We supply furniture and lighting to reading rooms and private studies. Customers keep asking for a traditional brass desk lamp with a movable arm and a domed shade, and we want one of our own.

1. Volume is about 2,000 a year. Factory cost should be no more than $120, bulb included.
2. What the user sees is polished brass. No wire shows between the base and the bulb.
3. The base is at most 225 mm across, not counting the cord. With the arm level, nothing stands higher than 630 mm. The lamp weighs at most 6 kg.
4. With arm and shade level, the centre of the shade reaches at least 320 mm from the middle of the base, and its edge is at least 300 mm above the desk.
5. The arm raises and lowers through at least 70 degrees. Once set, it holds twice its own weight. Setting it takes one hand on the lock, no tools and at most 40 N. A careless 150 N in the same place must break nothing.
6. The shade tilts through at least 70 degrees and turns through at least 150 degrees about the arm. It stays where it is left, with nothing to lock. Tilting takes 5 to 15 N at the far edge of the shade.
7. The lamp stays upright on an 8 degree slope at full reach.
8. It takes a standard A19 LED bulb (E26, 9 W, 800 lm, 60 mm across, 108 mm long) and is switched at the head. With the shade level, the bulb does not show below its edge.
9. Supply is 120 V through an earthed NEMA 5-15 plug, with at least 1.5 m of cord outside the base. Use is indoors in dry rooms, to UL 153. No movement of the lamp may wind up the wiring.

The designer's answer:

## What the reach does to the stand

I put the arm's pivot 363 mm above the desk. The boom passes 10.5 mm above the pivot when level. The shade's centre then lies 10.5 + 207.5 + 151 = 369 mm from the middle of the base, and its edge about 332 mm above the desk.

The worst load is a level boom with the head straight out. The head weighs about 0.47 kg, with its centre of mass 312 mm from the pivot: 4.6 N x 0.312 m = 1.44 N m. The swivel adds 0.1 and the tail ball takes off 0.2, which leaves about 1.34 N m. Twice that, 2.7 N m, is what the lock must hold.

## Lock the arm or balance it

A counterweight 200 mm behind the pivot would need 0.78 kg of brass, a ball 56 mm across. It would balance the arm only with the head straight, and the arm would still need a brake. I keep a 22 mm tail ball as a finish to the tube and let a clamp carry the load.

The clamp is two brass discs, 45 mm across and 19 mm thick, with a dry phenolic ring of 42 x 32 mm between them. At friction 0.3 on an 18.5 mm mean radius, plus a greased washer outside, each newton of squeeze holds about 6.3 N mm. So 2.7 N m needs 425 N.

An M6 thread and its washer, greased at 0.15, take about 1.33 N mm per newton, or 566 N mm. A 30 mm knob would need 38 N at its rim, with almost nothing in hand under the 40 N limit. A lever held 45 mm from the axis needs 13 N, so it gets a lever.

The careless 150 N at the lever's tip, 51 mm out, squeezes with about 5.8 kN, and the arm's springs add 0.4 kN. At the stud's 4.7 mm relief that is 353 N/mm² of tension and, with the thread's twist, about 470 N/mm² combined, or 740 if the keyed washer passes all the lever's twist to the stud. Plain grade 4.8 steel yields at 340, so the stud is 42CrMo4 hardened to 34 HRC, which yields at about 900.

With the lever slack, a falling head could hurt a hand. The phenolic ring alone holds 5.55 N mm per newton, so 1.34 N m takes at least 241 N. Three disc springs, 16 mm across and in line on the stud, keep about 375 N on the ring whatever the lever does, which holds 2.1 N m. At a friction of 0.2 that is still 1.39 N m. With 0.3 mm worn off the ring the springs keep 278 N, or 1.54 N m. Worn and at 0.2 together, that falls to 1.03 N m and the arm would sink, so stronger springs or a limit on wear must be worked out before release. The shade's centre then goes up under about 10 N with the lever slack. A turned brass cover, 22 mm across, carries the lever's squeeze round the springs to the disc.

## Getting wires past the pivot

A loop of cord outside the joint is ruled out. A hollow pivot would need a 6 mm bore for the 4.2 mm cable and its 1.6 mm earth lead, and sharp bends at both ends. Instead, post and boom each pass 10.5 mm to one side of a solid stud. That leaves about 1 mm of brass between stud and tube bores.

The discs are hollowed round the stud into a chamber 31 mm across and 11.5 mm deep. The cable leaves a window in the post, makes one slack turn round the stud and enters a window in the boom. Swinging the boom only widens or narrows the turn. A 4 mm pin in an arc slot stops the boom at 20 degrees below level and 60 above. The phenolic ring insulates and the greased stud is no sure earth path, so the arm has its own earth lead.

## A head that is aimed by hand

A forked hinge with a cross pin would put the pin in the cable's way. A hollow ball in a sleeve lets the cable through. A spring pressed 2.6 mm at 263 N/mm pushes a phenolic seat against the ball with about 684 N. Two flats on the ball's stem run in a slot that limits the tilt to 80 degrees.

The same spring draws the sleeve's cap onto a 30 degree cone on the boom's end, which brakes the turn. A screw in a half-turn track allows 90 degrees each way.

The head's weight makes 0.48 N m and the far edge is 232 mm out. With a spring of 435 N I estimate 1.2 N m of tilt friction, and the shade would go up under (1.2 + 0.48) / 0.232 = 7 N but down under only 3 N. The base lifts at about 11 N, so the friction must lie between 5 x 0.232 + 0.48 = 1.64 N m and 11 x 0.232 - 0.48 = 2.07 N m. At 684 N it comes to 1.2 x 684 / 435 = 1.89 N m, so the shade goes up under (1.89 + 0.48) / 0.232 = 10 N and down under (1.89 - 0.48) / 0.232 = 6 N. The turn is stiffer in the same measure; the spread is to be tested.

Pushing the edge down puts 6.1 x 0.44 + 1.34 = 4.0 N m on the arm. The lever's 2.7 and the arm springs' 2.1 hold it.

## Weight where it counts

The cost aim rules out a solid brass base. A cast-iron weight sits under a spun brass cover 0.8 mm thick. Without its hollow, the weight would take 5.2 kg of iron and bring the lamp to about 8 kg. The hollow casting weighs 2.3 kg, most of it towards the rim, and leaves room for the wiring.

One M10 pipe and nut pull post, two spools, column ball, cover and weight into a single stack. An ABS plate closes the underside, with felt below it.

## Hiding the bulb

The bulb lies across the dome, parallel to its edge. The dome is 152 mm across, with its centre 22.5 mm below the bulb's axis, and a skirt and bead carry the edge 11.5 mm below the bulb. The dome clears the globe by 18 mm above. A drawn neck joins it to the cup round the lampholder.

## Making 2,000 a year

- **Spinning:** shade, cover and cup cap are spun from C260 sheet. This needs formers rather than press tools, and inside corners of about two walls or more.
- **Turning:** spools, balls, discs, spring cover, hub, lever and the swivel's brass pieces are turned from C360 bar, and milled where they have slots or flats.
- **Tube:** post and boom are drawn tube, cut, drilled and milled.
- **Casting:** the weight is sand-cast, faced, drilled and painted.
- **Joining:** soft solder joins the tubes to their discs and the neck to cup and shade. It leaves the brass hard, and sockets or laps carry the load.

Bought parts include the switched holder, bulb, fused plug with 1.8 m of cord, terminal strip, lamp pipe, pin, rings, disc springs and screws.

## Threading the cable as it goes together

1. Solder, polish and lacquer the shade, post, boom and lever groups. The swivel's cap goes on the boom before the cone piece is soldered in, for it can't pass it later.
2. Stack weight, cover, pipe, column and post, tighten the base nut and fit the finial.
3. Push the cable along the boom and through the loose swivel pieces, then screw the sleeve home.
4. Fit the phenolic ring and lay the cable once round the stud. Fit the boom, press the disc springs down with their snap ring until it is in its groove, then add spring cover, washers and lever.
5. Fit collar, cup cap and holder, and wire the holder in the open. Fit the shade with its three screws, then the key.
6. Wire and clamp the cord in the base. Close it with the plate and felt, and fit the bulb.

## Check against the brief

1. Cost: not costed, so the $120 isn't shown; parts and labour must be priced before release. The iron weight, thin cover and spun shells serve it.
2. Hidden wiring: missed in part. With the head less than about 55 degrees off the arm's line, a few millimetres of cable can be seen from below, through the swivel's slot. A thin brass tube, sprung forward along the sleeve to a stop at its nose and pushed back by the ball's stem, must close the slot; its travel and drag have to be worked out, and that it can't jam. The visible metalwork is polished brass apart from small screws and washers.
3. Size and mass: met, at 202 mm over the grommet, 568 mm high and about 5.1 kg.
4. Reach and height: met, at 369 and 332 mm.
5. Swing: met, at 80 degrees. Holding takes about 13 N by calculation and is to be tested. So is the arm with its lever slack, where the springs hold 2.1 N m against 1.34 when new, but too little once worn and at low friction. The 150 N is worked out for the stud, and is to be tested on the whole clamp.
6. Tilt and turn ranges: met, at 80 and 180 degrees. Staying where it is left: 1.89 N m of estimated friction against 0.48 in the tilt, and 684 / sin 30° x 0.15 x 6 mm = 1.2 N m against the same in the turn, to be tested. Tilt effort: not shown. The estimate is about 10 N up and 6 N down, but the friction has only about a tenth to spare either way, so this is to be tested too, and the spring's force set to suit.
7. Slope: met. The centre of mass is about 28 mm out and 155 mm up, so 8 degrees moves it to 50 mm, inside the felt's 95 mm radius.
8. Bulb: met. It sits 11.5 mm above the shade's edge and is switched by a key under the cup.
9. Cord and plug: met, with over 1.6 m outside. Stops limit every wired joint to 180 degrees or less. Earth continuity, insulation and UL 153 are to be tested.

Two weak spots stay open. The bulb's housing passes the neck at only about 7 mm, so temperature there needs a test; if it runs too hot, the neck must be widened. The tail ball balances little, so with the lever slack the arm relies on its springs and the phenolic ring, whose wear needs a test. I accept two limits. The arm doesn't swing round the post, so the whole lamp is turned on its felt. With the boom below level, the shade can't be brought level.

The model that follows still lacks:

- the slot's cover, which holds up release until the brief is met

design.py (build123d, millimetres) builds the pieces and their assembly, and ends with product, the parts list, where each made piece names the folder of its shop programs. Its other words: bodies: what moves as one, the first standing still; joins: how the copies of a body hold; joints: a tree, each at 0 in the pose drawn; after: joints that move first; holds_by: the pair that keeps a setting, or hand, or load; flexible: thin and springy; stops: copies that meet at the end of a range; springs: their two ends; cables: drawn only; order: each copy with the way it comes from, and how far; show: about six seconds of the product at work; comes_out: pulls right out; yearly: how many are made in a year; spec: the ratings, loads, sizes and flows of such a product; turn: leaves its place by turning. Part 1 of 2:

FILE: design.py
"""Brass boom-arm desk lamp: 120 V, E26, wired inside from the base to the shade."""

import math

from build123d import *


PITCH = {2: 0.4, 2.5: 0.45, 3: 0.5, 4: 0.7, 6: 1, 10: 1, 15: 1}  # M2 to M6 coarse; M10 and M15 fine
LAMP_THREAD = 10  # M10x1 lamp pipe thread
PIPE_HOLE = 10.3
SLIP = 0.1  # play of slip fits and soldered laps
EDGE = 0.5  # broken edges

# Base
FELT_D, FELT_T, FELT_HOLE = 190, 2, 7.5
PLATE_T, PLATE_SCREW_R, PLATE_HOLE, PLATE_SINK, PLATE_TAP = 3, 88, 3.4, 7, 7  # shuts the wiring in
BASE_D, BASE_H, COVER_T = 200, 79, 0.8
RIM_LOW, RIM_TOP = 2.5, 20
CROWN_R, DOME_R = 15, 96  # the flat under the column; the dome's curve
DOME_FOOT, BRIM_STEP = (68, 37), [(80, 30), (85, 25)]
WEIGHT_R, WEIGHT_RING_R, WEIGHT_RING_TOP = 96.5, 80, 18
CEILING_R, CEILING_Z, ROOF_T, WEIGHT_HUB_R = 48, 32, 8.5, 13
CORD_D, CORE_D, CORD_Z, CORD_TURN = 6.2, 2, 10.5, 24  # SVT 18/3 cord, leaving at the back
FLEX_D, LEAD_D = 4.2, 1.6  # sheathed FEP cable, 3 x 18 AWG, from the base to the holder, and one core
GROMMET_HOLE, NOTCH_W, NOTCH_TOP = 10, 13, 14
CLAMP_Y, CLAMP_SCREWS = 30, 18  # cord clamp: place and screw spacing
CLAMP_L, CLAMP_W, CLAMP_H, CLAMP_GROOVE, CLAMP_DEPTH = 28, 16, 6, 6.5, 2.5  # one of its two like halves
RIB_H, RIB_W, RIB_PITCH = 1, 1.5, 8  # the halves' ribs alternate, and squeeze the cord to 4 mm in a wave
EARTH_AT = (-20, -26)
STRIP_X, STRIP_PITCH, STRIP_AXIS, STRIP_TOP = 27, 8, 3.4, 6.4  # terminal strip
PIPE_L, PIPE_Z, PIPE_BORE = 150, 18, 7.5

# Column, post and finial
LOWER_SPOOL_H, BALL_H, UPPER_SPOOL_H = 32, 40, 46
FOOT_D, FLANGE_D, WAIST_D, SEAT_D = 27, 33, 18, 22
BALL_D, BALL_CURVE, BAND_W, BAND_GROOVE = 53, 24, 5, 1.5
POST_COLLAR_D, POST_COLLAR_H, POST_SOCKET = 17, 17, 41
COLLAR_SCREW_DROP = 6
POST_D, POST_WALL, POST_L, POST_TAP = 12.7, 1.8, 382, 15
STOP_SCREW_Z, STOP_SHIM = 320, 0.5  # the shim keeps the screw's tip inside the post's wall
FINIAL_D, FINIAL_CENTRE, FINIAL_NECK_D, FINIAL_RING_D = 33, 31, 16, 19.5
FINIAL_NECK_H, FINIAL_THROAT_D = 14, 13.6
FINIAL_SOCKET, FINIAL_SCREW, FINIAL_HOLE = 18, 12, 3.4

# Boom clamp
PIVOT_Z = 363  # fixed, for the leads pass from the post into the clamp
DISC_D, DISC_T, DISC_EDGE = 45, 19, 1
OFFSET = 10.5  # post and boom pass this far beside the stud
FRICTION_D, FRICTION_BORE, FRICTION_T, FRICTION_SEAT, FRICTION_GAP = 42, 32, 1.5, 1, 4.5
STUD_D, STUD_PLAY, STUD_ROOT, STUD_SHANK, STUD_NOSE, RELIEF_D, RELIEF_L = 8, 0.1, 11, 26, 11, 4.7, 2
STUD_FLATS, STUD_FLATS_Z = 5, 23.5  # they key the thrust washer and take a spanner
THRUST_T, THRUST_PLAY, WAVE_T, WASHER_POCKET_D = 2, 0.15, 0.5, 12.5
ARM_SPRING_D, ARM_SPRING_BORE, ARM_SPRING_T, ARM_SPRING_L = 16, 8.2, 0.6, 0.75  # three disc springs, each 1.05 high when free, press with 375 N
ARM_SPRING_POCKET_D, ARM_SPRING_POCKET = 17, 3.3  # leaves 1 mm over the boom's bore
SPRING_COVER_D, SPRING_COVER_T, SPRING_COVER_ROOM = 22, 6.5, 1
RING_T, RING_W, RING_LUG, RING_GROOVE_D = 0.8, 1.5, 3.2, 7.6  # DIN 471 8 x 0.8 holds the springs down, and the boom on without the lever
CHAMBER_D, BOSS_D, POST_CHAMBER, BOOM_CHAMBER = 31, 10, 5, 6  # the cable lies in one slack turn round the stud; depth in each disc
WINDOW_L, WINDOW_W, WINDOW_SHIFT = 16, 6, 3  # where the cable slants out of the post and into the boom
BOND_R, BOND_TAP, BOND_TURN = 10.25, 7, -125  # the arm's earth screw in the boom disc
PIN_D, PIN_L, PIN_R, PIN_ANGLE, PIN_HOLE, PIN_DEPTH = 4, 16, 18.5, 60, 3.98, 12
PIN_SLOT_W, PIN_SLOT_DEPTH, PIN_LASH = 4.4, 4.5, 0.6  # the pin's play in degrees
HUB_D, HUB_BALL_D, HUB_CENTRE, HUB_TAP = 12, 16, 21, 12
LEVER_SEAT, LEVER_L, LEVER_TIP_D, LEVER_LEAN = 7, 44, 5.5, 11
LEVER_HOLE, LEVER_SHANK = 8, 10

# Boom
BOOM_ANGLE, BOOM_LOW, BOOM_HIGH = 36, -20, 60  # above level
BOOM_D, BOOM_WALL, BOOM_FRONT, BOOM_TAIL = 11, 1.8, 182, 196
TAIL_BALL_D, TAIL_BARREL_D, TAIL_SLEEVE_D = 22, 21, 17
TAIL_SLEEVE_L, TAIL_CENTRE, TAIL_SOCKET, TAIL_SCREW = 19, 40, 24, 12

# Head swivel
SWIVEL_CAP_D, SWIVEL_CAP_L = 17, 10
SWIVEL_THREAD, SWIVEL_SPIGOT, SWIVEL_TAP, SWIVEL_RELIEF = 15, 7, 8.5, (13.6, 1.5)
SLEEVE_D, SLEEVE_BORE, SLEEVE_CENTRE, SLEEVE_NOSE = 18, 14, 31, 6.2
SWIVEL_BALL_D, STEM_FLATS, STEM_BORE, STEM_END = 13.8, 8, 5, 36
CABLE_BEND = 7  # radius of the cable's way through the ball
SLOT_W, SLOT_END, SLOT_CORNER, TILT_MAX = 8.2, 5.05, 2.5, 80
FLANGE_L, SHANK_D, SHANK_L = 6, 7.5, 10  # the spindle that the swivel turns on
BRAKE_L, BRAKE_ANGLE = 1.5, 30  # its cone in the cap: length and half angle
TURN_MAX, TURN_SCREW, TURN_SEAT_D, TURN_SEAT = 90, 2.5, 5.5, 0.5  # a screw in the sleeve ends the turn each way
TRACK_D, TRACK_L, TRACK_RELIEF = 10.2, 3.2, 2  # its track in the spindle's flange
SEAT_BACK, SEAT_LIP, SEAT_BORE = 7, 4.4, 7  # behind the ball's centre; the stem clears the lip at full tilt
SPRING_D, SPRING_WIRE, SPRING_COILS, SPRING_FREE = 13.4, 2.8, 2, 15.1  # ends ground; presses with 684 N

# Head: lengths along its axis, from the swivel ball's centre
HEAD_DIP = 17  # below level
COLLAR_D, COLLAR_Z, COLLAR_L, COLLAR_SINK = 16, 11, 12, 4
COLLAR_FLANGE_D, COLLAR_FLANGE_L = 22, 2
CAP_T, CAP_CORNER = 1, 2  # the corner is as tight as a spinning takes
CAP_HOLE = (10.2, 8.2, 2)  # keyed on the stem's flats: length, width, corner
CUP_D, CUP_WAIST_D, CUP_LIP_D, CUP_BORE = 45, 44, 46.5, 42.4
CUP_Z, CUP_BAND_Z, CUP_LIP_Z, CUP_END = 37, 57, 70.5, 73
SPIGOT_Z, SPIGOT_BORE = 28.5, 40  # the cup's end inside the cap
CUP_SCREW, CUP_SCREW_HOLE, CUP_SCREW_Z, CUP_SCREW_ANGLES = 2.5, 2.7, 32.5, (40, 90, 140)  # at the back; the cup comes off for wiring
NECK_SPIGOT, NECK_CORNER, NECK_HOLE = 8, 2.4, 37  # soldered in the cup
NECK_TILT, NECK_SPREAD, NECK_LAP = 24, 25, 3.5  # degrees at the dome's centre: the blend's middle, its half width, its lap inside
SHADE_D, SHADE_T, SHADE_SKIRT, SHADE_Z, SHADE_DROP = 152, 0.6, 15, 151, 22.5
BEAD_OUT, BEAD_R = 5.5, 1.5
KEY_Z, KEY_HOLE, KEY_ROOT, KEY_BEAD, KEY_TIP = 45.5, 7.5, 14, 37, 65
KEY_D, KEY_BEAD_D, KEY_TIP_D = 6, 10, 4.5
HOLDER_D, HOLDER_L, HOLDER_CONTACT, SPINDLE_END = 33, 52, 28, 19.5
ENTRY_D, ENTRY_L, BRACKET_L, SWITCH_D = 16, 6, 11.5, 26  # the holder's entry, its open bracket and its switch
E26, TERMINAL_Z = 26.2, 15  # the bulb's E26 thread; the holder's side terminals

# Worked out
WEIGHT_Z = FELT_T + PLATE_T
BALL_Z = BASE_H + LOWER_SPOOL_H
UPPER_SPOOL_Z = BALL_Z + BALL_H
POST_Z = UPPER_SPOOL_Z + UPPER_SPOOL_H - POST_SOCKET
FINIAL_Z = POST_Z + POST_L - FINIAL_SOCKET
POST_FACE_Y = -DISC_T / 2
BOOM_FACE_Y = POST_FACE_Y + FRICTION_SEAT - FRICTION_T
WASHER_POCKET = THRUST_T + WAVE_T
HUB_Y = BOOM_FACE_Y - DISC_T - SPRING_COVER_T
ARM_SPRING_Z = FRICTION_T + DISC_T - ARM_SPRING_POCKET
RING_Z = ARM_SPRING_Z + 3 * ARM_SPRING_L
BRAKE_SLOPE = math.tan(math.radians(BRAKE_ANGLE))
SWIVEL_Z = BOOM_FRONT + BRAKE_L - SWIVEL_SPIGOT + SLEEVE_CENTRE
SWIVEL_CAP_Z = SWIVEL_Z - SLEEVE_CENTRE - SWIVEL_CAP_L
SPRING_L = SWIVEL_Z - SEAT_BACK - BOOM_FRONT - FLANGE_L
TURN_SCREW_Z = -SEAT_BACK - SPRING_L - TRACK_L / 2
TILT = BOOM_ANGLE + HEAD_DIP
SLOT_FLOOR = -(LAMP_THREAD / 2 - SLEEVE_BORE / 2 * math.cos(math.radians(TILT_MAX))) / math.sin(math.radians(TILT_MAX))
CAP_Z = COLLAR_Z + COLLAR_L + COLLAR_FLANGE_L
NUT_Z = CAP_Z + CAP_T
HOLDER_Z = NUT_Z + 3 + 0.5  # up to a turn off the nut, so that the spindle faces the key's hole
NECK_R = SHADE_D / 2 - SHADE_T - SLIP / 2
SHADE_HOLE = 2 * NECK_R * math.sin(math.radians(NECK_SPREAD))

UP = (Align.CENTER, Align.CENTER, Align.MIN)
DOWN = (Align.CENTER, Align.CENTER, Align.MAX)


def facing(at, way):
    """A face at a point that looks along way."""
    return Plane(origin=at, z_dir=way)


def hole(face, d, depth):
    with Locations(face):
        Cylinder(d / 2, depth, align=DOWN, mode=Mode.SUBTRACT)


def tapped_hole(face, d, depth):
    """A blind thread, with its core hole drilled two pitches deeper."""
    hole(face, d, depth)
    hole(face, d - PITCH[d], depth + 2 * PITCH[d])


def rise(radius, r):
    """How far from its centre a ball is 2 r across."""
    return math.sqrt(radius**2 - r**2)


def corners(sketch, *points):
    return [sketch.vertices().sort_by_distance((*p, 0))[0] for p in points]


# Base


def cover_line():
    """The inside of the base cover, from the crown to the rim."""
    top, r = BASE_H - COVER_T, BASE_D / 2 - COVER_T
    with BuildLine() as line:
        Line((PIPE_HOLE / 2, top), (CROWN_R, top))
        RadiusArc((CROWN_R, top), DOME_FOOT, DOME_R)
        Polyline(DOME_FOOT, *BRIM_STEP, (r, RIM_TOP), (r, RIM_LOW))
        for point, radius in zip([(CROWN_R, top), DOME_FOOT, *BRIM_STEP, (r, RIM_TOP)], (10, 14, 14, 14, 1.6)):
            fillet(corners(line, point), radius)
    return line.wire()


def make_base_cover():
    with BuildPart() as cover:
        with BuildSketch(Plane.XZ):
            make_face(cover_line().offset_2d(COVER_T, side=Side.LEFT).edges())
        revolve(axis=Axis.Z)
        hole(facing((0, BASE_D / 2, CORD_Z), (0, 1, 0)), GROMMET_HOLE, 3)
    return cover.part


def weight_bell():
    top, roof = BASE_H - COVER_T, CEILING_Z + ROOF_T
    rounded = [(WEIGHT_R - 0.5, WEIGHT_RING_TOP), (WEIGHT_RING_R, WEIGHT_RING_TOP + 2), (CEILING_R + 2, roof), (WEIGHT_HUB_R + 2, roof)]
    with BuildPart() as bell:
        with BuildSketch(Plane.XZ) as section:
            Polygon((0, WEIGHT_Z), (WEIGHT_R, WEIGHT_Z), *rounded, (WEIGHT_HUB_R, top), (0, top), align=None)
            fillet(corners(section, *rounded), 3)
        revolve(axis=Axis.Z)
    return bell.part


def weight_hollow():
    """The room under the weight, with the notch for the cord."""
    rounded = [(WEIGHT_RING_R - 1, WEIGHT_RING_TOP - 5), (CEILING_R, CEILING_Z)]
    with BuildPart() as hollow:
        with BuildSketch(Plane.XZ) as section:
            Polygon((0, WEIGHT_Z), (WEIGHT_RING_R, WEIGHT_Z), *rounded, (0, CEILING_Z), align=None)
            fillet(corners(section, *rounded), 3)
        revolve(axis=Axis.Z)
        with BuildSketch(Plane.XZ) as notch:
            Polygon((-NOTCH_W / 2, WEIGHT_Z), (NOTCH_W / 2, WEIGHT_Z), (NOTCH_W / 2 - 1, NOTCH_TOP), (1 - NOTCH_W / 2, NOTCH_TOP), align=None)
            fillet(notch.vertices().group_by(Axis.Y)[-1], 3)
        extrude(amount=-WEIGHT_R)
    return hollow.part


CLAMP_AT = [(side * CLAMP_SCREWS / 2, CLAMP_Y) for side in (-1, 1)]
STRIP_AT = [(STRIP_X + side * STRIP_PITCH / 2, 0) for side in (-1, 1)]
PLATE_AT = [(place.position.X, place.position.Y) for place in PolarLocations(PLATE_SCREW_R, 3, start_angle=30)]


def make_weight():
    with BuildPart() as weight:
        add(weight_bell())
        add(weight_hollow(), mode=Mode.SUBTRACT)
        Hole(PIPE_HOLE / 2)
        with Locations(*CLAMP_AT, EARTH_AT):
            Hole(4 / 2)
        with Locations(*STRIP_AT):
            Hole(2.5 / 2)
        for x, y in PLATE_AT:
            tapped_hole(facing((x, y, WEIGHT_Z), (0, 0, -1)), 3, PLATE_TAP)
    return weight.part


def make_base_plate():
    with BuildPart() as plate:
        Cylinder(FELT_D / 2, PLATE_T, align=UP)
        with Locations(*[facing((x, y, 0), (0, 0, -1)) for x, y in PLATE_AT]):
            CounterSinkHole(PLATE_HOLE / 2, PLATE_SINK / 2, PLATE_T, 90)
    return plate.part


def make_felt_pad():
    with BuildPart() as pad:
        Cylinder(FELT_D / 2, FELT_T, align=UP)
        with Locations(*PLATE_AT):
            Hole(FELT_HOLE / 2)
    return pad.part


RIB_GAPS = [(0, (k - 1 / 4) * RIB_PITCH) for k in (-1, 0, 1)]


def make_cord_clamp():
    with BuildPart() as clamp:
        Box(CLAMP_L, CLAMP_W, CLAMP_H, align=DOWN)
        Box(CLAMP_GROOVE, CLAMP_W, CLAMP_DEPTH - RIB_H, align=DOWN, mode=Mode.SUBTRACT)
        with BuildSketch(), Locations(*RIB_GAPS):
            RectangleRounded(CLAMP_GROOVE, RIB_PITCH - RIB_W, RIB_W)
        extrude(amount=-CLAMP_DEPTH, mode=Mode.SUBTRACT)
        with GridLocations(CLAMP_SCREWS, 0, 2, 1):
            Hole(4.5 / 2)
    return clamp.part


# Column and post


def make_lower_spool():
    foot, flange, waist, seat, bore = FOOT_D / 2, FLANGE_D / 2, WAIST_D / 2, SEAT_D / 2, PIPE_HOLE / 2
    with BuildPart() as spool:
        with BuildSketch(Plane.XZ):
            with BuildLine():
                Polyline((seat, LOWER_SPOOL_H - 0.8), (seat, LOWER_SPOOL_H), (bore, LOWER_SPOOL_H), (bore, 0), (foot, 0), (foot, 3.5))
                ThreePointArc((foot, 3.5), (foot - 2, 7.5), (flange, 13))
                Line((flange, 13), (flange, 14.5))
                ThreePointArc((flange, 14.5), (waist, 25), (seat, LOWER_SPOOL_H - 0.8))
            make_face()
        revolve(axis=Axis.Z)
    return spool.part


def make_column_ball():
    r, seat, bore, band = BALL_D / 2, SEAT_D / 2, PIPE_HOLE / 2, BAND_W / 2
    with BuildPart() as ball:
        with BuildSketch(Plane.XZ):
            with BuildLine():
                Line((r, 0), (r, band))
                RadiusArc((r, band), (seat, BALL_H / 2), -BALL_CURVE)
                Polyline((seat, BALL_H / 2), (bore, BALL_H / 2), (bore, 0))
                mirror(about=Plane.XZ)
            make_face()
        revolve(axis=Axis.Z)
        with Locations((0, 0, -band), (0, 0, band)):
            Torus(r, BAND_GROOVE / 2, mode=Mode.SUBTRACT)
    return ball.part


def make_upper_spool():
    flange, waist, seat, collar, bore = FLANGE_D / 2, WAIST_D / 2, SEAT_D / 2, POST_COLLAR_D / 2, PIPE_HOLE / 2
    top, ring = UPPER_SPOOL_H, UPPER_SPOOL_H - POST_COLLAR_H
    with BuildPart() as spool:
        with BuildSketch(Plane.XZ):
            with BuildLine():
                Polyline((seat, 0.8), (seat, 0), (bore, 0), (bore, top), (collar - EDGE, top), (collar, top - EDGE), (collar, ring + 1.5), (collar + 1.5, ring), (collar + 1.5, ring - 1))
                RadiusArc((collar + 1.5, ring - 1), (flange, 21.5), -16)
                Line((flange, 21.5), (flange, 20))
                ThreePointArc((flange, 20), (waist - 0.5, 9), (seat, 0.8))
            make_face()
        revolve(axis=Axis.Z)
        hole(Plane.XY.offset(top), POST_D + SLIP, POST_SOCKET)
        hole(facing((collar, 0, top - COLLAR_SCREW_DROP), (1, 0, 0)), 2, collar)
    return spool.part


def make_post():
    with BuildPart() as post:
        Cylinder(POST_D / 2, POST_L, align=UP)
        Hole(POST_D / 2 - POST_WALL)
        hole(facing((0, 0, 0), (0, 0, -1)), LAMP_THREAD, POST_TAP)
        hole(facing((POST_D / 2, 0, STOP_SCREW_Z - POST_Z), (1, 0, 0)), 3, POST_D / 2)
        with BuildSketch(Plane.XZ), Locations((0, PIVOT_Z - POST_Z - WINDOW_SHIFT)):  # deburred
            SlotOverall(WINDOW_L, WINDOW_W, rotation=90)
        extrude(amount=POST_D, mode=Mode.SUBTRACT)
        hole(facing((POST_D / 2, 0, FINIAL_Z + FINIAL_SCREW - POST_Z), (1, 0, 0)), 3, POST_D)
    return post.part


def make_finial():
    r, neck, ring = FINIAL_D / 2, FINIAL_NECK_D / 2, FINIAL_RING_D / 2
    throat = (FINIAL_THROAT_D / 2, FINIAL_CENTRE - rise(r, FINIAL_THROAT_D / 2))
    with BuildPart() as finial:
        with BuildSketch(Plane.XZ) as section:
            with BuildLine():
                Polyline((0, FINIAL_CENTRE + r), (0, 0), (ring - EDGE, 0), (ring, EDGE), (ring, 2), (neck, 4), (neck, FINIAL_NECK_H), throat)
                ThreePointArc(throat, (r, FINIAL_CENTRE), (0, FINIAL_CENTRE + r))
            make_face()
            fillet(corners(section, (neck, 4), throat), 1.5)
        revolve(axis=Axis.Z)
        hole(facing((0, 0, 0), (0, 0, -1)), POST_D + SLIP, FINIAL_SOCKET)
        hole(facing((neck + 1, 0, FINIAL_SCREW), (1, 0, 0)), FINIAL_HOLE, neck)
    return finial.part


# Boom clamp


def disc_blank(tube_d, chamber):
    """A clamp disc on its friction face, cross-bored for its tube, with its half of the cable's chamber."""
    with BuildPart() as disc:
        Cylinder(DISC_D / 2, DISC_T, align=UP)
        chamfer(disc.faces().sort_by(Axis.Z)[0].edges(), 0.3)
        fillet(disc.faces().sort_by(Axis.Z)[-1].edges(), DISC_EDGE)
        hole(facing((-OFFSET, DISC_D / 2, DISC_T / 2), (0, 1, 0)), tube_d + SLIP, DISC_D)
        add(ring(BOSS_D, CHAMBER_D, chamber), mode=Mode.SUBTRACT)
    return disc.part


PIN_AT = Vector(PIN_R, 0, 0).rotate(Axis.Z, PIN_ANGLE)
PIN_SLOT = (90 - PIN_ANGLE - BOOM_HIGH + PIN_LASH, 90 - PIN_ANGLE - BOOM_LOW - PIN_LASH)  # first and last angle


def make_post_disc():
    with BuildPart() as disc:
        add(disc_blank(POST_D, POST_CHAMBER))
        hole(facing((0, 0, 0), (0, 0, -1)), FRICTION_D + 0.4, FRICTION_SEAT)
        tapped_hole(facing((0, 0, FRICTION_SEAT), (0, 0, -1)), 6, STUD_ROOT + 1.5)
        hole(facing(PIN_AT, (0, 0, -1)), PIN_HOLE, PIN_DEPTH)
    return disc.part

def make_boom_disc():
    first, last = PIN_SLOT
    with BuildPart() as disc:
        add(disc_blank(BOOM_D, BOOM_CHAMBER))
        with Locations((0, 0, DISC_T)):
            CounterBoreHole(STUD_D / 2, ARM_SPRING_POCKET_D / 2, ARM_SPRING_POCKET)
        tapped_hole(facing((BOND_R, 0, BOOM_CHAMBER), (0, 0, -1)), 3, BOND_TAP)
        with BuildSketch():
            SlotArc(CenterArc((0, 0), PIN_R, first, last - first, mode=Mode.PRIVATE), PIN_SLOT_W)
        extrude(amount=PIN_SLOT_DEPTH, mode=Mode.SUBTRACT)
    return disc.part


def make_friction_washer():  # runs dry; its gap straddles the stop pin
    with BuildPart() as washer:
        add(ring(FRICTION_BORE, FRICTION_D, FRICTION_T))
        with Locations((PIN_R, 0, 0)):
            Box(PIN_R, FRICTION_GAP, FRICTION_T, align=UP, mode=Mode.SUBTRACT)
    return washer.part


def make_pivot_stud():  # M6 at both ends, hardened to 34 HRC; the hub's thread and the washers are greased
    shank, thread, relief, end = (STUD_D - STUD_PLAY) / 2, 6 / 2, RELIEF_D / 2, STUD_SHANK + STUD_NOSE
    with BuildPart() as stud:
        with BuildSketch(Plane.XZ):
            Polygon((0, -STUD_ROOT), (relief, -STUD_ROOT), (thread, 0.7 - STUD_ROOT), (thread, -RELIEF_L), (relief, -RELIEF_L), (relief, 0), (shank, 0),
                    (shank, STUD_SHANK - 0.3), (shank - 0.3, STUD_SHANK), (relief, STUD_SHANK), (relief, STUD_SHANK + RELIEF_L), (thread, STUD_SHANK + RELIEF_L),
                    (thread, end - 0.7), (relief, end), (0, end), align=None)
            with Locations((RING_GROOVE_D / 2, RING_Z + RING_T)):
                Rectangle(RING_W, RING_T + 0.1, align=(Align.MIN, Align.MAX), mode=Mode.SUBTRACT)
        revolve(axis=Axis.Z)
        with Locations((0, 0, STUD_FLATS_Z)), GridLocations(0, STUD_FLATS + 4, 1, 2):
            Box(STUD_D, 4, end, align=UP, mode=Mode.SUBTRACT)
    return stud.part

def make_thrust_washer():  # keyed on the stud, so that the boom can't turn the lever
    with BuildPart() as washer:
        Cylinder(HUB_D / 2, THRUST_T, align=UP)
        with BuildSketch():
            Circle((STUD_D + THRUST_PLAY) / 2)
            Rectangle(HUB_D, STUD_FLATS + THRUST_PLAY, mode=Mode.INTERSECT)
        extrude(amount=THRUST_T, mode=Mode.SUBTRACT)
    return washer.part


def make_arm_spring_cover():  # carries the lever's squeeze round the springs to the boom disc
    with BuildPart() as cover:
        Cylinder(SPRING_COVER_D / 2, SPRING_COVER_T, align=UP)
        chamfer(cover.faces().sort_by(Axis.Z)[-1].edges(), EDGE)
        hole(facing((0, 0, 0), (0, 0, -1)), ARM_SPRING_POCKET_D, SPRING_COVER_ROOM)
        with Locations((0, 0, SPRING_COVER_T)):
            CounterBoreHole(STUD_D / 2, WASHER_POCKET_D / 2, WASHER_POCKET)
    return cover.part


def make_lever_hub():
    r, stem = HUB_BALL_D / 2, HUB_D / 2
    throat = HUB_CENTRE - rise(r, stem)
    with BuildPart() as hub:
        with BuildSketch(Plane.XZ) as section:
            with BuildLine():
                Polyline((0, HUB_CENTRE + r), (0, 0), (stem, 0), (stem, throat))
                ThreePointArc((stem, throat), (r, HUB_CENTRE), (0, HUB_CENTRE + r))
            make_face()
            fillet(corners(section, (stem, throat)), 1.5)
        revolve(axis=Axis.Z)
        tapped_hole(facing((0, 0, 0), (0, 0, -1)), 6, HUB_TAP)
        hole(facing((r, 0, HUB_CENTRE), (1, 0, 0)), LEVER_HOLE, r - LEVER_SEAT + LEVER_SHANK)
    return hub.part


def make_lever():
    r, tip = (LEVER_HOLE - SLIP) / 2, (LEVER_TIP_D / 2, LEVER_L)
    with BuildPart() as lever:
        with BuildSketch(Plane.XZ) as section:
            Polygon((0, -LEVER_SHANK), (r - EDGE, -LEVER_SHANK), (r, EDGE - LEVER_SHANK), (r, 0), tip, (0, LEVER_L), align=None)
            fillet(corners(section, tip), 1)
        revolve(axis=Axis.Z)
    return lever.part


# Boom and swivel


def make_boom():  # one straight tube
    with BuildPart() as boom:
        with Locations((0, 0, -BOOM_TAIL)):
            Cylinder(BOOM_D / 2, BOOM_TAIL + BOOM_FRONT, align=UP)
        Hole(BOOM_D / 2 - BOOM_WALL)
        hole(Plane.XY.offset(BOOM_FRONT), SHANK_D + SLIP, SHANK_L + 1)
        with BuildSketch(Plane.XZ), Locations((0, WINDOW_SHIFT)):  # deburred
            SlotOverall(WINDOW_L, WINDOW_W, rotation=90)
        extrude(amount=-BOOM_D, mode=Mode.SUBTRACT)
    return boom.part


def make_tail_ball():
    r, barrel, sleeve, step = TAIL_BALL_D / 2, TAIL_BARREL_D / 2, TAIL_SLEEVE_D / 2, TAIL_SLEEVE_L
    throat = (r - 2, TAIL_CENTRE - rise(r, r - 2))
    with BuildPart() as ball:
        with BuildSketch(Plane.XZ) as section:
            with BuildLine():
                Polyline((0, TAIL_CENTRE + r), (0, 0), (sleeve - 1, 0), (sleeve, 1), (sleeve, step - 2), (barrel, step), (barrel, throat[1] - 2), throat)
                ThreePointArc(throat, (r, TAIL_CENTRE), (0, TAIL_CENTRE + r))
            make_face()
            fillet(corners(section, (sleeve, step - 2), throat), 1.2)
        revolve(axis=Axis.Z)
        hole(facing((0, 0, 0), (0, 0, -1)), BOOM_D + SLIP, TAIL_SOCKET)
        hole(facing((sleeve, 0, TAIL_SCREW), (1, 0, 0)), 3, sleeve)
    return ball.part


def make_swivel_spindle():  # soldered in the boom; the spring draws its cone into the cap, which brakes the turn
    r, shank, bore = SWIVEL_BALL_D / 2, SHANK_D / 2, STEM_BORE / 2
    with BuildPart() as spindle:
        with BuildSketch(Plane.XZ):
            Polygon((bore + EDGE, -SHANK_L), (shank - 0.3, -SHANK_L), (shank, 0.3 - SHANK_L), (shank, 0), (BOOM_D / 2, 0), (r, (r - BOOM_D / 2) / BRAKE_SLOPE),
                    (r, FLANGE_L), (bore + EDGE, FLANGE_L), (bore, FLANGE_L - EDGE), (bore, EDGE - SHANK_L), align=None)
        revolve(axis=Axis.Z)
        with BuildSketch(Plane.XY.offset(FLANGE_L)):  # half a turn of track, relieved at its ends
            with Locations((0, -TURN_SCREW / 2)):
                Rectangle(SLEEVE_D, r + TURN_SCREW, align=(Align.CENTER, Align.MIN))
            Circle(TRACK_D / 2, mode=Mode.SUBTRACT)
            with Locations((0, (TRACK_RELIEF - TURN_SCREW) / 2)), GridLocations(TRACK_D + TRACK_RELIEF, 0, 2, 1):
                SlotCenterToCenter(TRACK_RELIEF, TRACK_RELIEF)
        extrude(amount=-TRACK_L, mode=Mode.SUBTRACT)
    return spindle.part


def make_swivel_cap():  # screwed home in the sleeve, and turns with it on the boom
    r, thread, relief, bore = SWIVEL_CAP_D / 2, SWIVEL_THREAD / 2, SWIVEL_RELIEF[0] / 2, (BOOM_D + SLIP) / 2
    shoulder, crest, end = SWIVEL_CAP_L, SWIVEL_CAP_L + SWIVEL_RELIEF[1], SWIVEL_CAP_L + SWIVEL_SPIGOT
    with BuildPart() as cap:
        with BuildSketch(Plane.XZ):
            Polygon((bore, 0), (r - 1, 0), (r, 1), (r, shoulder), (relief, shoulder), (relief, crest), (thread, crest),
                    (thread, end - 0.7), (relief, end), (BOOM_D / 2 + BRAKE_L * BRAKE_SLOPE, end), (bore, end - BRAKE_L + SLIP / 2 / BRAKE_SLOPE), align=None)
        revolve(axis=Axis.Z)
    return cap.part


def make_swivel_sleeve():
    r, bore, mouth = SLEEVE_D / 2, SLEEVE_BORE / 2, SLOT_W / 2
    socket = SWIVEL_BALL_D / 2
    with BuildPart() as sleeve:
        with BuildSketch(Plane.XZ) as section:
            with BuildLine():
                Polyline((socket, 0), (bore, -1), (bore, -SLEEVE_CENTRE), (r - 0.4, -SLEEVE_CENTRE), (r, 0.4 - SLEEVE_CENTRE), (r, SLEEVE_NOSE),
                         (mouth, SLEEVE_NOSE), (mouth, rise(socket, mouth)))
                RadiusArc((mouth, rise(socket, mouth)), (socket, 0), socket)
            make_face()
            fillet(corners(section, (r, SLEEVE_NOSE)), 2)
        revolve(axis=Axis.Z)
        hole(facing((0, 0, -SLEEVE_CENTRE), (0, 0, -1)), SWIVEL_THREAD, SWIVEL_TAP)
        with Locations(facing((0, r, TURN_SCREW_Z), (0, 1, 0))):
            CounterBoreHole(TURN_SCREW / 2, TURN_SEAT_D / 2, TURN_SEAT, r)
        with BuildSketch(Plane.XY.offset(SLOT_FLOOR)):  # the stem's slot; its ends stop the tilt
            with Locations((-SLOT_END, 0)):
                RectangleRounded(SLEEVE_D, SLOT_W, SLOT_CORNER, align=(Align.MIN, Align.CENTER))
        extrude(amount=SLEEVE_D, mode=Mode.SUBTRACT)
    return sleeve.part


def make_swivel_ball():  # greased, as are its seat and the spindle
    r, stem = SWIVEL_BALL_D / 2, LAMP_THREAD / 2
    with BuildPart() as ball:
        with BuildSketch():
            Circle(stem)
            Rectangle(LAMP_THREAD, STEM_FLATS, mode=Mode.INTERSECT)
        extrude(amount=STEM_END)
        Sphere(r)
        with Locations((0, 0, rise(r, stem))):  # the flats run down to the ball
            with GridLocations(0, STEM_FLATS + 4, 1, 2):
                Box(LAMP_THREAD, 4, r, align=UP, mode=Mode.SUBTRACT)
        Hole(STEM_BORE / 2)
        with BuildSketch(Plane.XY.offset(STEM_BORE / 2)):  # lets the cable in at any tilt
            SlotCenterPoint((r, 0), (0, 0), STEM_BORE)
        extrude(amount=-SWIVEL_BALL_D, mode=Mode.SUBTRACT)
        with BuildSketch(Plane.XY.offset(CABLE_BEND)):  # rounds the corner that it bends over
            Circle(STEM_BORE / 2)
        revolve(axis=Axis((CABLE_BEND, 0, CABLE_BEND), (0, -1, 0)), revolution_arc=90, mode=Mode.SUBTRACT)
    return ball.part


def make_swivel_seat():  # brakes the ball
    r = SWIVEL_BALL_D / 2
    with BuildPart() as seat:
        with Locations((0, 0, -SEAT_BACK)):
            Cylinder(r, SEAT_BACK - SEAT_LIP, align=UP)
        Sphere(r, mode=Mode.SUBTRACT)
        Hole(SEAT_BORE / 2)
    return seat.part


def make_swivel_spring():
    return ring(SPRING_D - 2 * SPRING_WIRE, SPRING_D, SPRING_L)


# Head


def make_collar():
    r, flange, bore, end = COLLAR_D / 2, COLLAR_FLANGE_D / 2, LAMP_THREAD / 2, COLLAR_L + COLLAR_FLANGE_L
    with BuildPart() as collar:
        with BuildSketch(Plane.XZ):
            Polygon((bore, 0), (r - EDGE, 0), (r, EDGE), (r, COLLAR_L), (flange - 1, COLLAR_L), (flange, COLLAR_L + 1), (flange, end), (bore, end), align=None)
        revolve(axis=Axis.Z)
        with Locations(facing((0, -r, COLLAR_L / 2), (0, -1, 0))):
            CounterSinkHole(3 / 2, COLLAR_SINK / 2, r, 90)
    return collar.part


CUP_SCREWS = [Rot(0, 0, angle) * Pos(CUP_D / 2, 0, CUP_SCREW_Z) * Rot(0, 90, 0) for angle in CUP_SCREW_ANGLES]


def cap_line():
    """The inside of the cup's cap, from its middle to its rim."""
    r = CUP_D / 2 - CAP_T
    with BuildLine() as line:
        FilletPolyline((STEM_FLATS / 2, NUT_Z), (r, NUT_Z), (r, CUP_Z), radius=CAP_CORNER)
    return line.wire()


def make_cup_cap():
    with BuildPart() as cap:
        with BuildSketch(Plane.XZ):
            make_face(cap_line().offset_2d(CAP_T, side=Side.RIGHT).edges())
        revolve(axis=Axis.Z)
        with BuildSketch():
            RectangleRounded(*CAP_HOLE)
        extrude(amount=NUT_Z, mode=Mode.SUBTRACT)
        for place in CUP_SCREWS:
            hole(place, CUP_SCREW_HOLE, 3)
    return cap.part


def make_cup():
    r, waist, lip, bore = CUP_D / 2, CUP_WAIST_D / 2, CUP_LIP_D / 2, CUP_BORE / 2
    spigot, inside = r - CAP_T - SLIP / 2, SPIGOT_BORE / 2
    with BuildPart() as cup:
        with BuildSketch(Plane.XZ):
            Polygon((inside, SPIGOT_Z), (spigot - EDGE, SPIGOT_Z), (spigot, SPIGOT_Z + EDGE), (spigot, CUP_Z), (waist, CUP_Z), (waist, CUP_BAND_Z),
                    (r, CUP_BAND_Z), (r, CUP_LIP_Z), (lip, CUP_LIP_Z + 0.75), (lip, CUP_END - EDGE), (lip - EDGE, CUP_END), (bore, CUP_END),
                    (bore, CUP_Z + 2), (inside, CUP_Z + 1), align=None)
        revolve(axis=Axis.Z)
        hole(facing((r, 0, KEY_Z), (1, 0, 0)), KEY_HOLE, 3)
        for place in CUP_SCREWS:
            hole(place, CUP_SCREW, 4)
    return cup.part


def neck_body(inset, lap):
    """All that lies within the neck's outside (inset 0) or inside: a spigot, the blend into the dome, and so many degrees of lap on the dome."""
    r, dome, centre = (CUP_BORE - SLIP) / 2 - inset, NECK_R - inset, Vector(SHADE_DROP, 0, SHADE_Z)
    flanks = []
    for x, angle in ((-r, NECK_TILT + NECK_SPREAD), (r, NECK_TILT - NECK_SPREAD)):
        end = centre + Vector(0, 0, -dome).rotate(Axis.Y, angle)
        flanks.append(Bezier((x, 0, CUP_END), (x, 0, end.Z - (x - end.X) * math.tan(math.radians(angle))), end, mode=Mode.PRIVATE))
    with BuildPart() as body:
        for k in range(9):
            top, bottom = (flank @ (k / 8) for flank in flanks)
            with BuildSketch(Plane((top + bottom) / 2, bottom - top, (bottom - top).cross(Vector(0, 1, 0)))):
                Circle((bottom - top).length / 2)
        loft()
        with Locations((0, 0, CUP_END)):
            Cylinder(r, NECK_SPIGOT - inset, align=DOWN)
        fillet(body.faces().sort_by(Axis.Z)[0].edges(), NECK_CORNER - inset)
        with Locations(Pos(centre) * Rot(0, NECK_TILT, 0)):
            Sphere(dome, NECK_SPREAD - 90, NECK_SPREAD + lap - 90, align=None)
    return body.part


def make_shade_neck():
    with BuildPart() as neck:
        add(neck_body(0, NECK_LAP))
        add(neck_body(SHADE_T, 2 * NECK_LAP), mode=Mode.SUBTRACT)
        hole(Plane.XY.offset(CUP_END), NECK_HOLE, NECK_SPIGOT)
    return neck.part


def shade_line():
    """The inside of the shade, from the crown to the edge of the bead; z = 0 at the dome's centre."""
    r, bend = SHADE_D / 2 - SHADE_T, 2
    with BuildLine() as line:
        CenterArc((0, 0), r, 90, -90)
        skirt = Line((r, 0), (r, bend - SHADE_SKIRT))
        flare = JernArc(skirt @ 1, skirt % 1, bend, 75)
        brim = PolarLine(flare @ 1, BEAD_OUT - bend - BEAD_R + 1, direction=flare % 1)
        JernArc(brim @ 1, brim % 1, BEAD_R, -140)
    return line.wire()


def make_shade():
    with BuildPart() as shade:
        with BuildSketch(Plane.XZ):
            make_face(shade_line().offset_2d(SHADE_T, side=Side.LEFT).edges())
        revolve(axis=Axis.Z)
        hole(Rot(0, NECK_TILT - 90, 0) * Pos(0, 0, SHADE_D / 2), SHADE_HOLE, SHADE_D / 8)
    return shade.part


def make_key():
    r, bead, tip = KEY_D / 2, KEY_BEAD_D / 2, (KEY_TIP_D / 2, KEY_TIP)
    above, below = (r, KEY_BEAD - rise(bead, r)), (r - 0.25, KEY_BEAD + rise(bead, r - 0.25))
    with BuildPart() as key:
        with BuildSketch(Plane.XZ) as section:
            with BuildLine():
                Polyline(below, tip, (0, KEY_TIP), (0, KEY_ROOT), (r, KEY_ROOT), above)
                ThreePointArc(above, (bead, KEY_BEAD), below)
            make_face()
            fillet(corners(section, above, below, tip), 1)
        revolve(axis=Axis.Z)
        tapped_hole(facing((0, 0, KEY_ROOT), (0, 0, -1)), 3, SPINDLE_END - KEY_ROOT + 1)
    return key.part


# Bought parts


def ring(bore, d, length):
    with BuildPart() as part:
        Cylinder(d / 2, length, align=UP)
        Hole(bore / 2)
    return part.part


def make_nut(flats, height):
    with BuildPart() as nut:
        with BuildSketch():
            RegularPolygon(flats / 2, 6, major_radius=False)
            Circle(LAMP_THREAD / 2, mode=Mode.SUBTRACT)
        extrude(amount=height)
    return nut.part


def make_pan_screw(d, length):
    head_d, head_h = {2.5: (5, 2.1), 3: (5.6, 2.4), 4: (8, 3.1)}[d]
    with BuildPart() as screw:
        Cylinder(head_d / 2, head_h, align=UP)
        fillet(screw.edges().sort_by(Axis.Z)[-1], head_h / 2)
        Cylinder(d / 2, length, align=DOWN)
        with Locations((0, 0, head_h)), PolarLocations(0, 2, angular_range=180):
            Box(d, d / 5, head_h / 2, align=DOWN, mode=Mode.SUBTRACT)
    return screw.part


def make_set_screw(d, length):
    with BuildPart() as screw:
        Cylinder(d / 2, length, align=DOWN)
        chamfer(screw.edges().sort_by(Axis.Z)[0], 0.12 * d)
        with BuildSketch():
            RegularPolygon(d / 4, 6, major_radius=False)
        extrude(amount=-0.39 * length, mode=Mode.SUBTRACT)
    return screw.part


def make_plate_screw():  # ISO 10642 M3x8
    with BuildPart() as screw:
        Cone(3 / 2, 6.72 / 2, 1.86, align=DOWN)
        Cylinder(3 / 2, 8, align=DOWN)
        with BuildSketch():
            RegularPolygon(1, 6, major_radius=False)
        extrude(amount=-1.1, mode=Mode.SUBTRACT)
    return screw.part


def make_pipe_bush():
    with BuildPart() as bush:
        Cylinder(LAMP_THREAD / 2, 1.5, align=DOWN)
        Cylinder(PIPE_BORE / 2, 5, align=UP)
        Hole(6 / 2)
    return bush.part


def make_strip_housing():  # its clamp screws are left out
    with BuildPart() as housing:
        Box(21, 5.1, 2.5, align=UP)
        with GridLocations(STRIP_PITCH, 0, 3, 1):
            Box(STRIP_PITCH - 1, 16.5, STRIP_TOP, align=UP)
            with Locations(facing((0, 0, STRIP_AXIS), (0, 1, 0))):
                Hole(4.4 / 2)
        with Locations((0, 0, STRIP_TOP)), GridLocations(STRIP_PITCH, 8.4, 3, 2):
            add(ring(4.5, 6.1, 13 - STRIP_TOP))
        with GridLocations(STRIP_PITCH, 0, 2, 1):
            Hole(2.7 / 2)
    return housing.part


def make_stop_pin():
    with BuildPart() as pin:
        Cylinder(PIN_D / 2, PIN_L, align=UP)
        chamfer(pin.edges().filter_by(GeomType.CIRCLE), EDGE)
    return pin.part


def make_arm_spring():  # DIN 2093 B 16, drawn pressed
    r, bore = ARM_SPRING_D / 2, ARM_SPRING_BORE / 2
    with BuildPart() as spring:
        with BuildSketch(Plane.XZ):
            Polygon((r, 0), (r, ARM_SPRING_T), (bore, ARM_SPRING_L), (bore, ARM_SPRING_L - ARM_SPRING_T), align=None)
        revolve(axis=Axis.Z)
    return spring.part


def make_snap_ring():  # DIN 471 8 x 0.8
    r = RING_GROOVE_D / 2
    with BuildPart() as snap_ring:
        with BuildSketch():
            Circle(r + RING_W)
            with Locations((r + RING_LUG / 2, 0)):
                Rectangle(RING_LUG, 6)
            Circle(r, mode=Mode.SUBTRACT)
            with Locations((r + RING_LUG / 2, 0)):
                Rectangle(2 * RING_LUG, 1.6, mode=Mode.SUBTRACT)
            with Locations((r + 2, 1.9), (r + 2, -1.9)):
                Circle(1.2 / 2, mode=Mode.SUBTRACT)
        extrude(amount=RING_T)
    return snap_ring.part


def make_solder_tag():
    with BuildPart() as tag:
        with BuildSketch():
            Circle(5.5 / 2)
            SlotCenterPoint((5.25, 0), (10.5, 0), 3)
            Circle(3.2 / 2, mode=Mode.SUBTRACT)
            with Locations((10.5, 0)):
                Circle(1.4 / 2, mode=Mode.SUBTRACT)
        extrude(amount=0.3)
    return tag.part


def make_grommet():
    with BuildPart() as grommet:
        with Locations((0, 0, 1), (0, 0, -2)):
            Cylinder(14 / 2, 2)
        fillet(grommet.edges().filter_by(GeomType.CIRCLE), 0.8)
        Cylinder(GROMMET_HOLE / 2, 1, align=DOWN)
        Hole(7 / 2)
        fillet(grommet.edges().filter_by(GeomType.CIRCLE).filter_by(lambda edge: math.isclose(edge.radius, 7 / 2)), 0.4)
    return grommet.part


def make_earth_terminal():  # its barrel is bent up clear of the face
    with BuildPart() as terminal:
        with BuildSketch():
            Circle(8 / 2)
            Rectangle(8, 4, align=(Align.MIN, Align.CENTER))
            Circle(4.3 / 2, mode=Mode.SUBTRACT)
        extrude(amount=0.75)
        with BuildSketch(Plane.YZ.offset(7)), Locations((0, 4.3 / 2)):
            Circle(4.3 / 2)
            Circle(CORE_D / 2, mode=Mode.SUBTRACT)
        extrude(amount=10)
    return terminal.part

def make_holder_terminal(side, top, reach):
    """A screw terminal on the switch's side, and its strip inward and up."""
    with BuildPart() as terminal:
        with Locations(facing((0, side * SWITCH_D / 2, TERMINAL_Z), (0, side, 0))):
            Cylinder(3, 2)
            Box(2, 1, SWITCH_D / 2 - reach + 0.5, align=DOWN)
        with Locations((0, side * reach, TERMINAL_Z)):
            Box(2, 1, top - TERMINAL_Z, align=UP)
    return terminal.part


def make_holder_contact():  # the switched live terminal and centre contact
    with BuildPart() as contact:
        with Locations((0, 0, HOLDER_CONTACT)):
            Cylinder(3.5, 1, align=DOWN)
        add(make_holder_terminal(1, HOLDER_CONTACT, 2))
    return contact.part


def make_holder_shell():  # the neutral terminal and E26 screw shell
    with BuildPart() as shell:
        with Locations((0, 0, HOLDER_CONTACT - 3)):
            add(ring(E26, E26 + 1.2, HOLDER_L - HOLDER_CONTACT + 1))
            add(ring(E26 - 8, E26, 1))
        add(make_holder_terminal(-1, HOLDER_CONTACT - 2, E26 / 2 - 3))
    return shell.part


def make_holder_entry():  # the metal M10x1 entry, tapped for a set screw; its bracket lets the cores out and has the earth terminal
    with BuildPart() as entry:
        add(ring(LAMP_THREAD, ENTRY_D, ENTRY_L))
        with GridLocations(ENTRY_D - 2, 0, 2, 1):
            Box(2, 6, BRACKET_L, align=UP)
        hole(facing((0, ENTRY_D / 2, CUP_SCREW_Z - HOLDER_Z), (0, 1, 0)), 3, ENTRY_D / 2)
    return entry.part


def make_holder_body():
    mouth, floor, switch = E26 / 2 + 0.6, HOLDER_CONTACT - 1, SWITCH_D / 2
    with BuildPart() as body:
        with BuildSketch(Plane.XZ):
            Polygon((0, BRACKET_L), (switch, BRACKET_L), (switch, 21), (HOLDER_D / 2, 23), (HOLDER_D / 2, HOLDER_L), (15, HOLDER_L), (15, HOLDER_L - 2),
                    (mouth, HOLDER_L - 2), (mouth, floor), (0, floor), align=None)
        revolve(axis=Axis.Z)
        hole(facing((switch, 0, KEY_Z - HOLDER_Z), (1, 0, 0)), 5.1, 7)
        hole(facing((8.1, 0, KEY_Z - HOLDER_Z), (1, 0, 0)), 7.1, 2.1)  # for the spindle's cam
        add([make_holder_contact(), make_holder_shell()], mode=Mode.SUBTRACT)
    return body.part


def make_holder_spindle():
    with BuildPart() as spindle:
        with BuildSketch(Plane.XZ):
            Polygon((0, 6), (3.5, 6), (3.5, 8), (2.5, 8), (2.5, KEY_ROOT), (1.5, KEY_ROOT), (1.5, SPINDLE_END), (0, SPINDLE_END), align=None)
        revolve(axis=Axis.Z)
    return spindle.part


def make_bulb_cap():
    with BuildPart() as cap:
        with BuildSketch(Plane.XZ):
            Polygon((0, 0), (4, 0), (E26 / 2, 6), (E26 / 2, 23), (0, 23), align=None)
        revolve(axis=Axis.Z)
    return cap.part


def make_bulb_globe():  # A19, its housing and globe as one
    flank = (rise(30, 16), 62)
    with BuildPart() as globe:
        with BuildSketch(Plane.XZ):
            with BuildLine():
                Polyline((0, 108), (0, 23), (14.5, 23))
                RadiusArc((14.5, 23), flank, 80)
                ThreePointArc(flank, (30, 78), (0, 108))
            make_face()
        revolve(axis=Axis.Z)
    return globe.part


def make_plug_body():
    with BuildPart() as body:
        for z, width, depth, radius in ((0, 26, 27, 8), (5, 26, 27, 8), (26, 13, 11, 4.5)):
            with BuildSketch(Plane.XY.offset(z)):
                RectangleRounded(width, depth, radius)
        loft(ruled=True)
        with Locations((0, 0, 26)):
            Cone(5.5, 4, 20, align=UP)
    return body.part


def make_plug_contacts():  # NEMA 5-15P
    with BuildPart() as contacts:
        with Locations((-6.35, 5.2), (6.35, 5.2)):
            Box(1.52, 6.35, 17.5, align=DOWN)
        with Locations((0, -6.7)):
            Cylinder(4.75 / 2, 20.6, align=DOWN)
    return contacts.part


# Frames: z runs along the boom or head, x points to its underside
POST_DISC = Pos(OFFSET, POST_FACE_Y, PIVOT_Z) * Rot(-90, 0, 0)
ARM = Pos(OFFSET, BOOM_FACE_Y, PIVOT_Z) * Rot(0, 90 - BOOM_ANGLE, 0)
BOOM_DISC = ARM * Rot(90, 0, 0)
BOOM = ARM * Pos(-OFFSET, -DISC_T / 2, 0)
STUD = POST_DISC * Pos(0, 0, FRICTION_SEAT) * Rot(180, 0, 0)

BOND = BOOM_DISC * Pos(BOND_R, 0, BOOM_CHAMBER) * Rot(0, 0, BOND_TURN) * Rot(180, 0, 0)
TAIL = BOOM * Pos(0, 0, TAIL_SOCKET - BOOM_TAIL) * Rot(0, 180, 0)
SWIVEL = BOOM * Pos(0, 0, SWIVEL_Z)
HEAD = SWIVEL * Rot(0, TILT, 0)
KEY = HEAD * Pos(0, 0, KEY_Z) * Rot(0, 90, 0)
HOLDER = HEAD * Pos(0, 0, HOLDER_Z)
BULB = HOLDER * Pos(0, 0, HOLDER_CONTACT)
HUB = Pos(OFFSET, HUB_Y, PIVOT_Z) * Rot(90, 0, 0) * Rot(0, 0, 90 + LEVER_LEAN)
LEVER = HUB * Pos(LEVER_SEAT, 0, HUB_CENTRE) * Rot(0, 90, 0)
BASE = Rot(0, 0, CORD_TURN)
UNDER = BASE * Pos(0, 0, CEILING_Z) * Rot(0, 180, 0)
CORD_CLAMP = BASE * Pos(0, CLAMP_Y, CEILING_Z - CLAMP_H)
STRIP = UNDER * Pos(-STRIP_X, 0, 0)
EARTH = BASE * Pos(*EARTH_AT, CEILING_Z) * Rot(180, 0, 0)
PLUG = BASE * Pos(0, 250, 13.5) * Rot(90, 0, 0)
RIGHT, LEFT, BACK = Rot(0, 90, 0), Rot(0, -90, 0), Rot(-90, 0, 0)

if __name__ == "__main__":
    cord_clamp, cup_screw, plate_screw = make_cord_clamp(), make_pan_screw(CUP_SCREW, 3), make_plate_screw()
    clamp_screw, strip_screw = make_pan_screw(4, 20), make_pan_screw(2.5, 12)
    arm_spring = make_arm_spring()
    assembly = Compound(children=[
        BASE * make_weight(),  # Weight-1
        BASE * make_base_cover(),  # Base cover-1
        BASE * Pos(0, 0, FELT_T) * make_base_plate(),  # Base plate-1
        *[BASE * Pos(x, y, FELT_T + (PLATE_SINK - 6.72) / 2) * Rot(180, 0, 0) * plate_screw for x, y in PLATE_AT],  # Plate screw
        BASE * make_felt_pad(),  # Felt pad-1
        Pos(0, 0, PIPE_Z) * ring(PIPE_BORE, LAMP_THREAD, PIPE_L),  # Lamp pipe-1
        Pos(0, 0, PIPE_Z) * make_pipe_bush(),  # Pipe bush-1
        UNDER * ring(10.5, 20, 2),  # Base washer-1
        UNDER * Pos(0, 0, 2) * ring(10.2, 18.1, 2.2),  # Lock washer-1
        UNDER * Pos(0, 0, 4.2) * make_nut(16, 8.4),  # Base nut-1
        Pos(0, 0, BASE_H) * make_lower_spool(),  # Lower spool-1
        Pos(0, 0, BALL_Z + BALL_H / 2) * make_column_ball(),  # Column ball-1
        Pos(0, 0, UPPER_SPOOL_Z) * make_upper_spool(),  # Upper spool-1
        Pos(0, 0, POST_Z) * make_post(),  # Post-1
        Pos(POST_D / 2 + 2, 0, POST_Z + POST_SOCKET - COLLAR_SCREW_DROP) * RIGHT * make_set_screw(2, 2),  # Post set screw-1
        Pos(POST_D / 2, 0, STOP_SCREW_Z) * RIGHT * ring(3, 6, STOP_SHIM),  # Stop shim-1
        Pos(POST_D / 2 + STOP_SHIM, 0, STOP_SCREW_Z) * RIGHT * ring(3.1, 6.2, 0.8),  # Stop lock washer-1
        Pos(POST_D / 2 + STOP_SHIM + 0.8, 0, STOP_SCREW_Z) * RIGHT * make_pan_screw(3, 3),  # Stop screw-1
        Pos(0, 0, FINIAL_Z) * make_finial(),  # Finial-1
        Pos(FINIAL_NECK_D / 2, 0, FINIAL_Z + FINIAL_SCREW) * RIGHT * make_pan_screw(3, 14),  # Finial screw-1
        POST_DISC * make_post_disc(),  # Post disc-1
        POST_DISC * Pos(PIN_AT) * Pos(0, 0, PIN_DEPTH - PIN_L) * make_stop_pin(),  # Stop pin-1
        STUD * make_pivot_stud(),  # Pivot stud-1
        POST_DISC * Pos(0, 0, FRICTION_SEAT - FRICTION_T) * Rot(0, 0, PIN_ANGLE) * make_friction_washer(),  # Friction washer-1
        BOOM_DISC * make_boom_disc(),  # Boom disc-1
        BOND * make_solder_tag(),  # Arm earth tag-1
        BOND * Pos(0, 0, 0.3) * ring(3.1, 6.2, 0.8),  # Arm earth lock washer-1
        BOND * Pos(0, 0, 1.1) * make_pan_screw(3, 6),  # Arm earth screw-1
        *[STUD * Pos(0, 0, ARM_SPRING_Z + k * ARM_SPRING_L) * Rot(turn, 0, 0) * arm_spring for k, turn in ((0, 0), (2, 180), (2, 0))],  # Arm spring
        STUD * Pos(0, 0, RING_Z) * make_snap_ring(),  # Snap ring-1
        STUD * Pos(0, 0, FRICTION_T + DISC_T) * make_arm_spring_cover(),  # Arm spring cover-1
        STUD * Pos(0, 0, FRICTION_T + DISC_T + SPRING_COVER_T - WASHER_POCKET) * make_thrust_washer(),  # Thrust washer-1
        HUB * Pos(0, 0, -WAVE_T) * ring(6.4, 12, WAVE_T),  # Wave washer-1
        HUB * make_lever_hub(),  # Lever hub-1
        LEVER * make_lever(),  # Lever-1
        BOOM * make_boom(),  # Boom-1
        TAIL * make_tail_ball(),  # Tail ball-1
        TAIL * Pos(BOOM_D / 2 + 4, 0, TAIL_SCREW) * RIGHT * make_pan_screw(3, 4),  # Tail screw-1
        BOOM * Pos(0, 0, SWIVEL_CAP_Z) * make_swivel_cap(),  # Swivel cap-1
        BOOM * Pos(0, 0, BOOM_FRONT) * make_swivel_spindle(),  # Swivel spindle-1
        SWIVEL * make_swivel_sleeve(),  # Swivel sleeve-1
        SWIVEL * Pos(0, SLEEVE_D / 2 - TURN_SEAT, TURN_SCREW_Z) * BACK * make_pan_screw(TURN_SCREW, 3),  # Swivel stop screw-1
        SWIVEL * Pos(0, 0, -SEAT_BACK - SPRING_L) * make_swivel_spring(),  # Swivel spring-1
        SWIVEL * make_swivel_seat(),  # Swivel seat-1
        HEAD * make_swivel_ball(),  # Swivel ball-1
        HEAD * Pos(0, 0, COLLAR_Z) * make_collar(),  # Collar-1
        HEAD * Pos(0, -STEM_FLATS / 2 - 4, COLLAR_Z + COLLAR_L / 2) * Rot(90, 0, 0) * make_set_screw(3, 4),  # Collar set screw-1
        HEAD * make_cup_cap(),  # Cup cap-1
        HEAD * make_cup(),  # Cup-1
        *[HEAD * place * cup_screw for place in CUP_SCREWS],  # Cup screw
        HEAD * make_shade_neck(),  # Shade neck-1
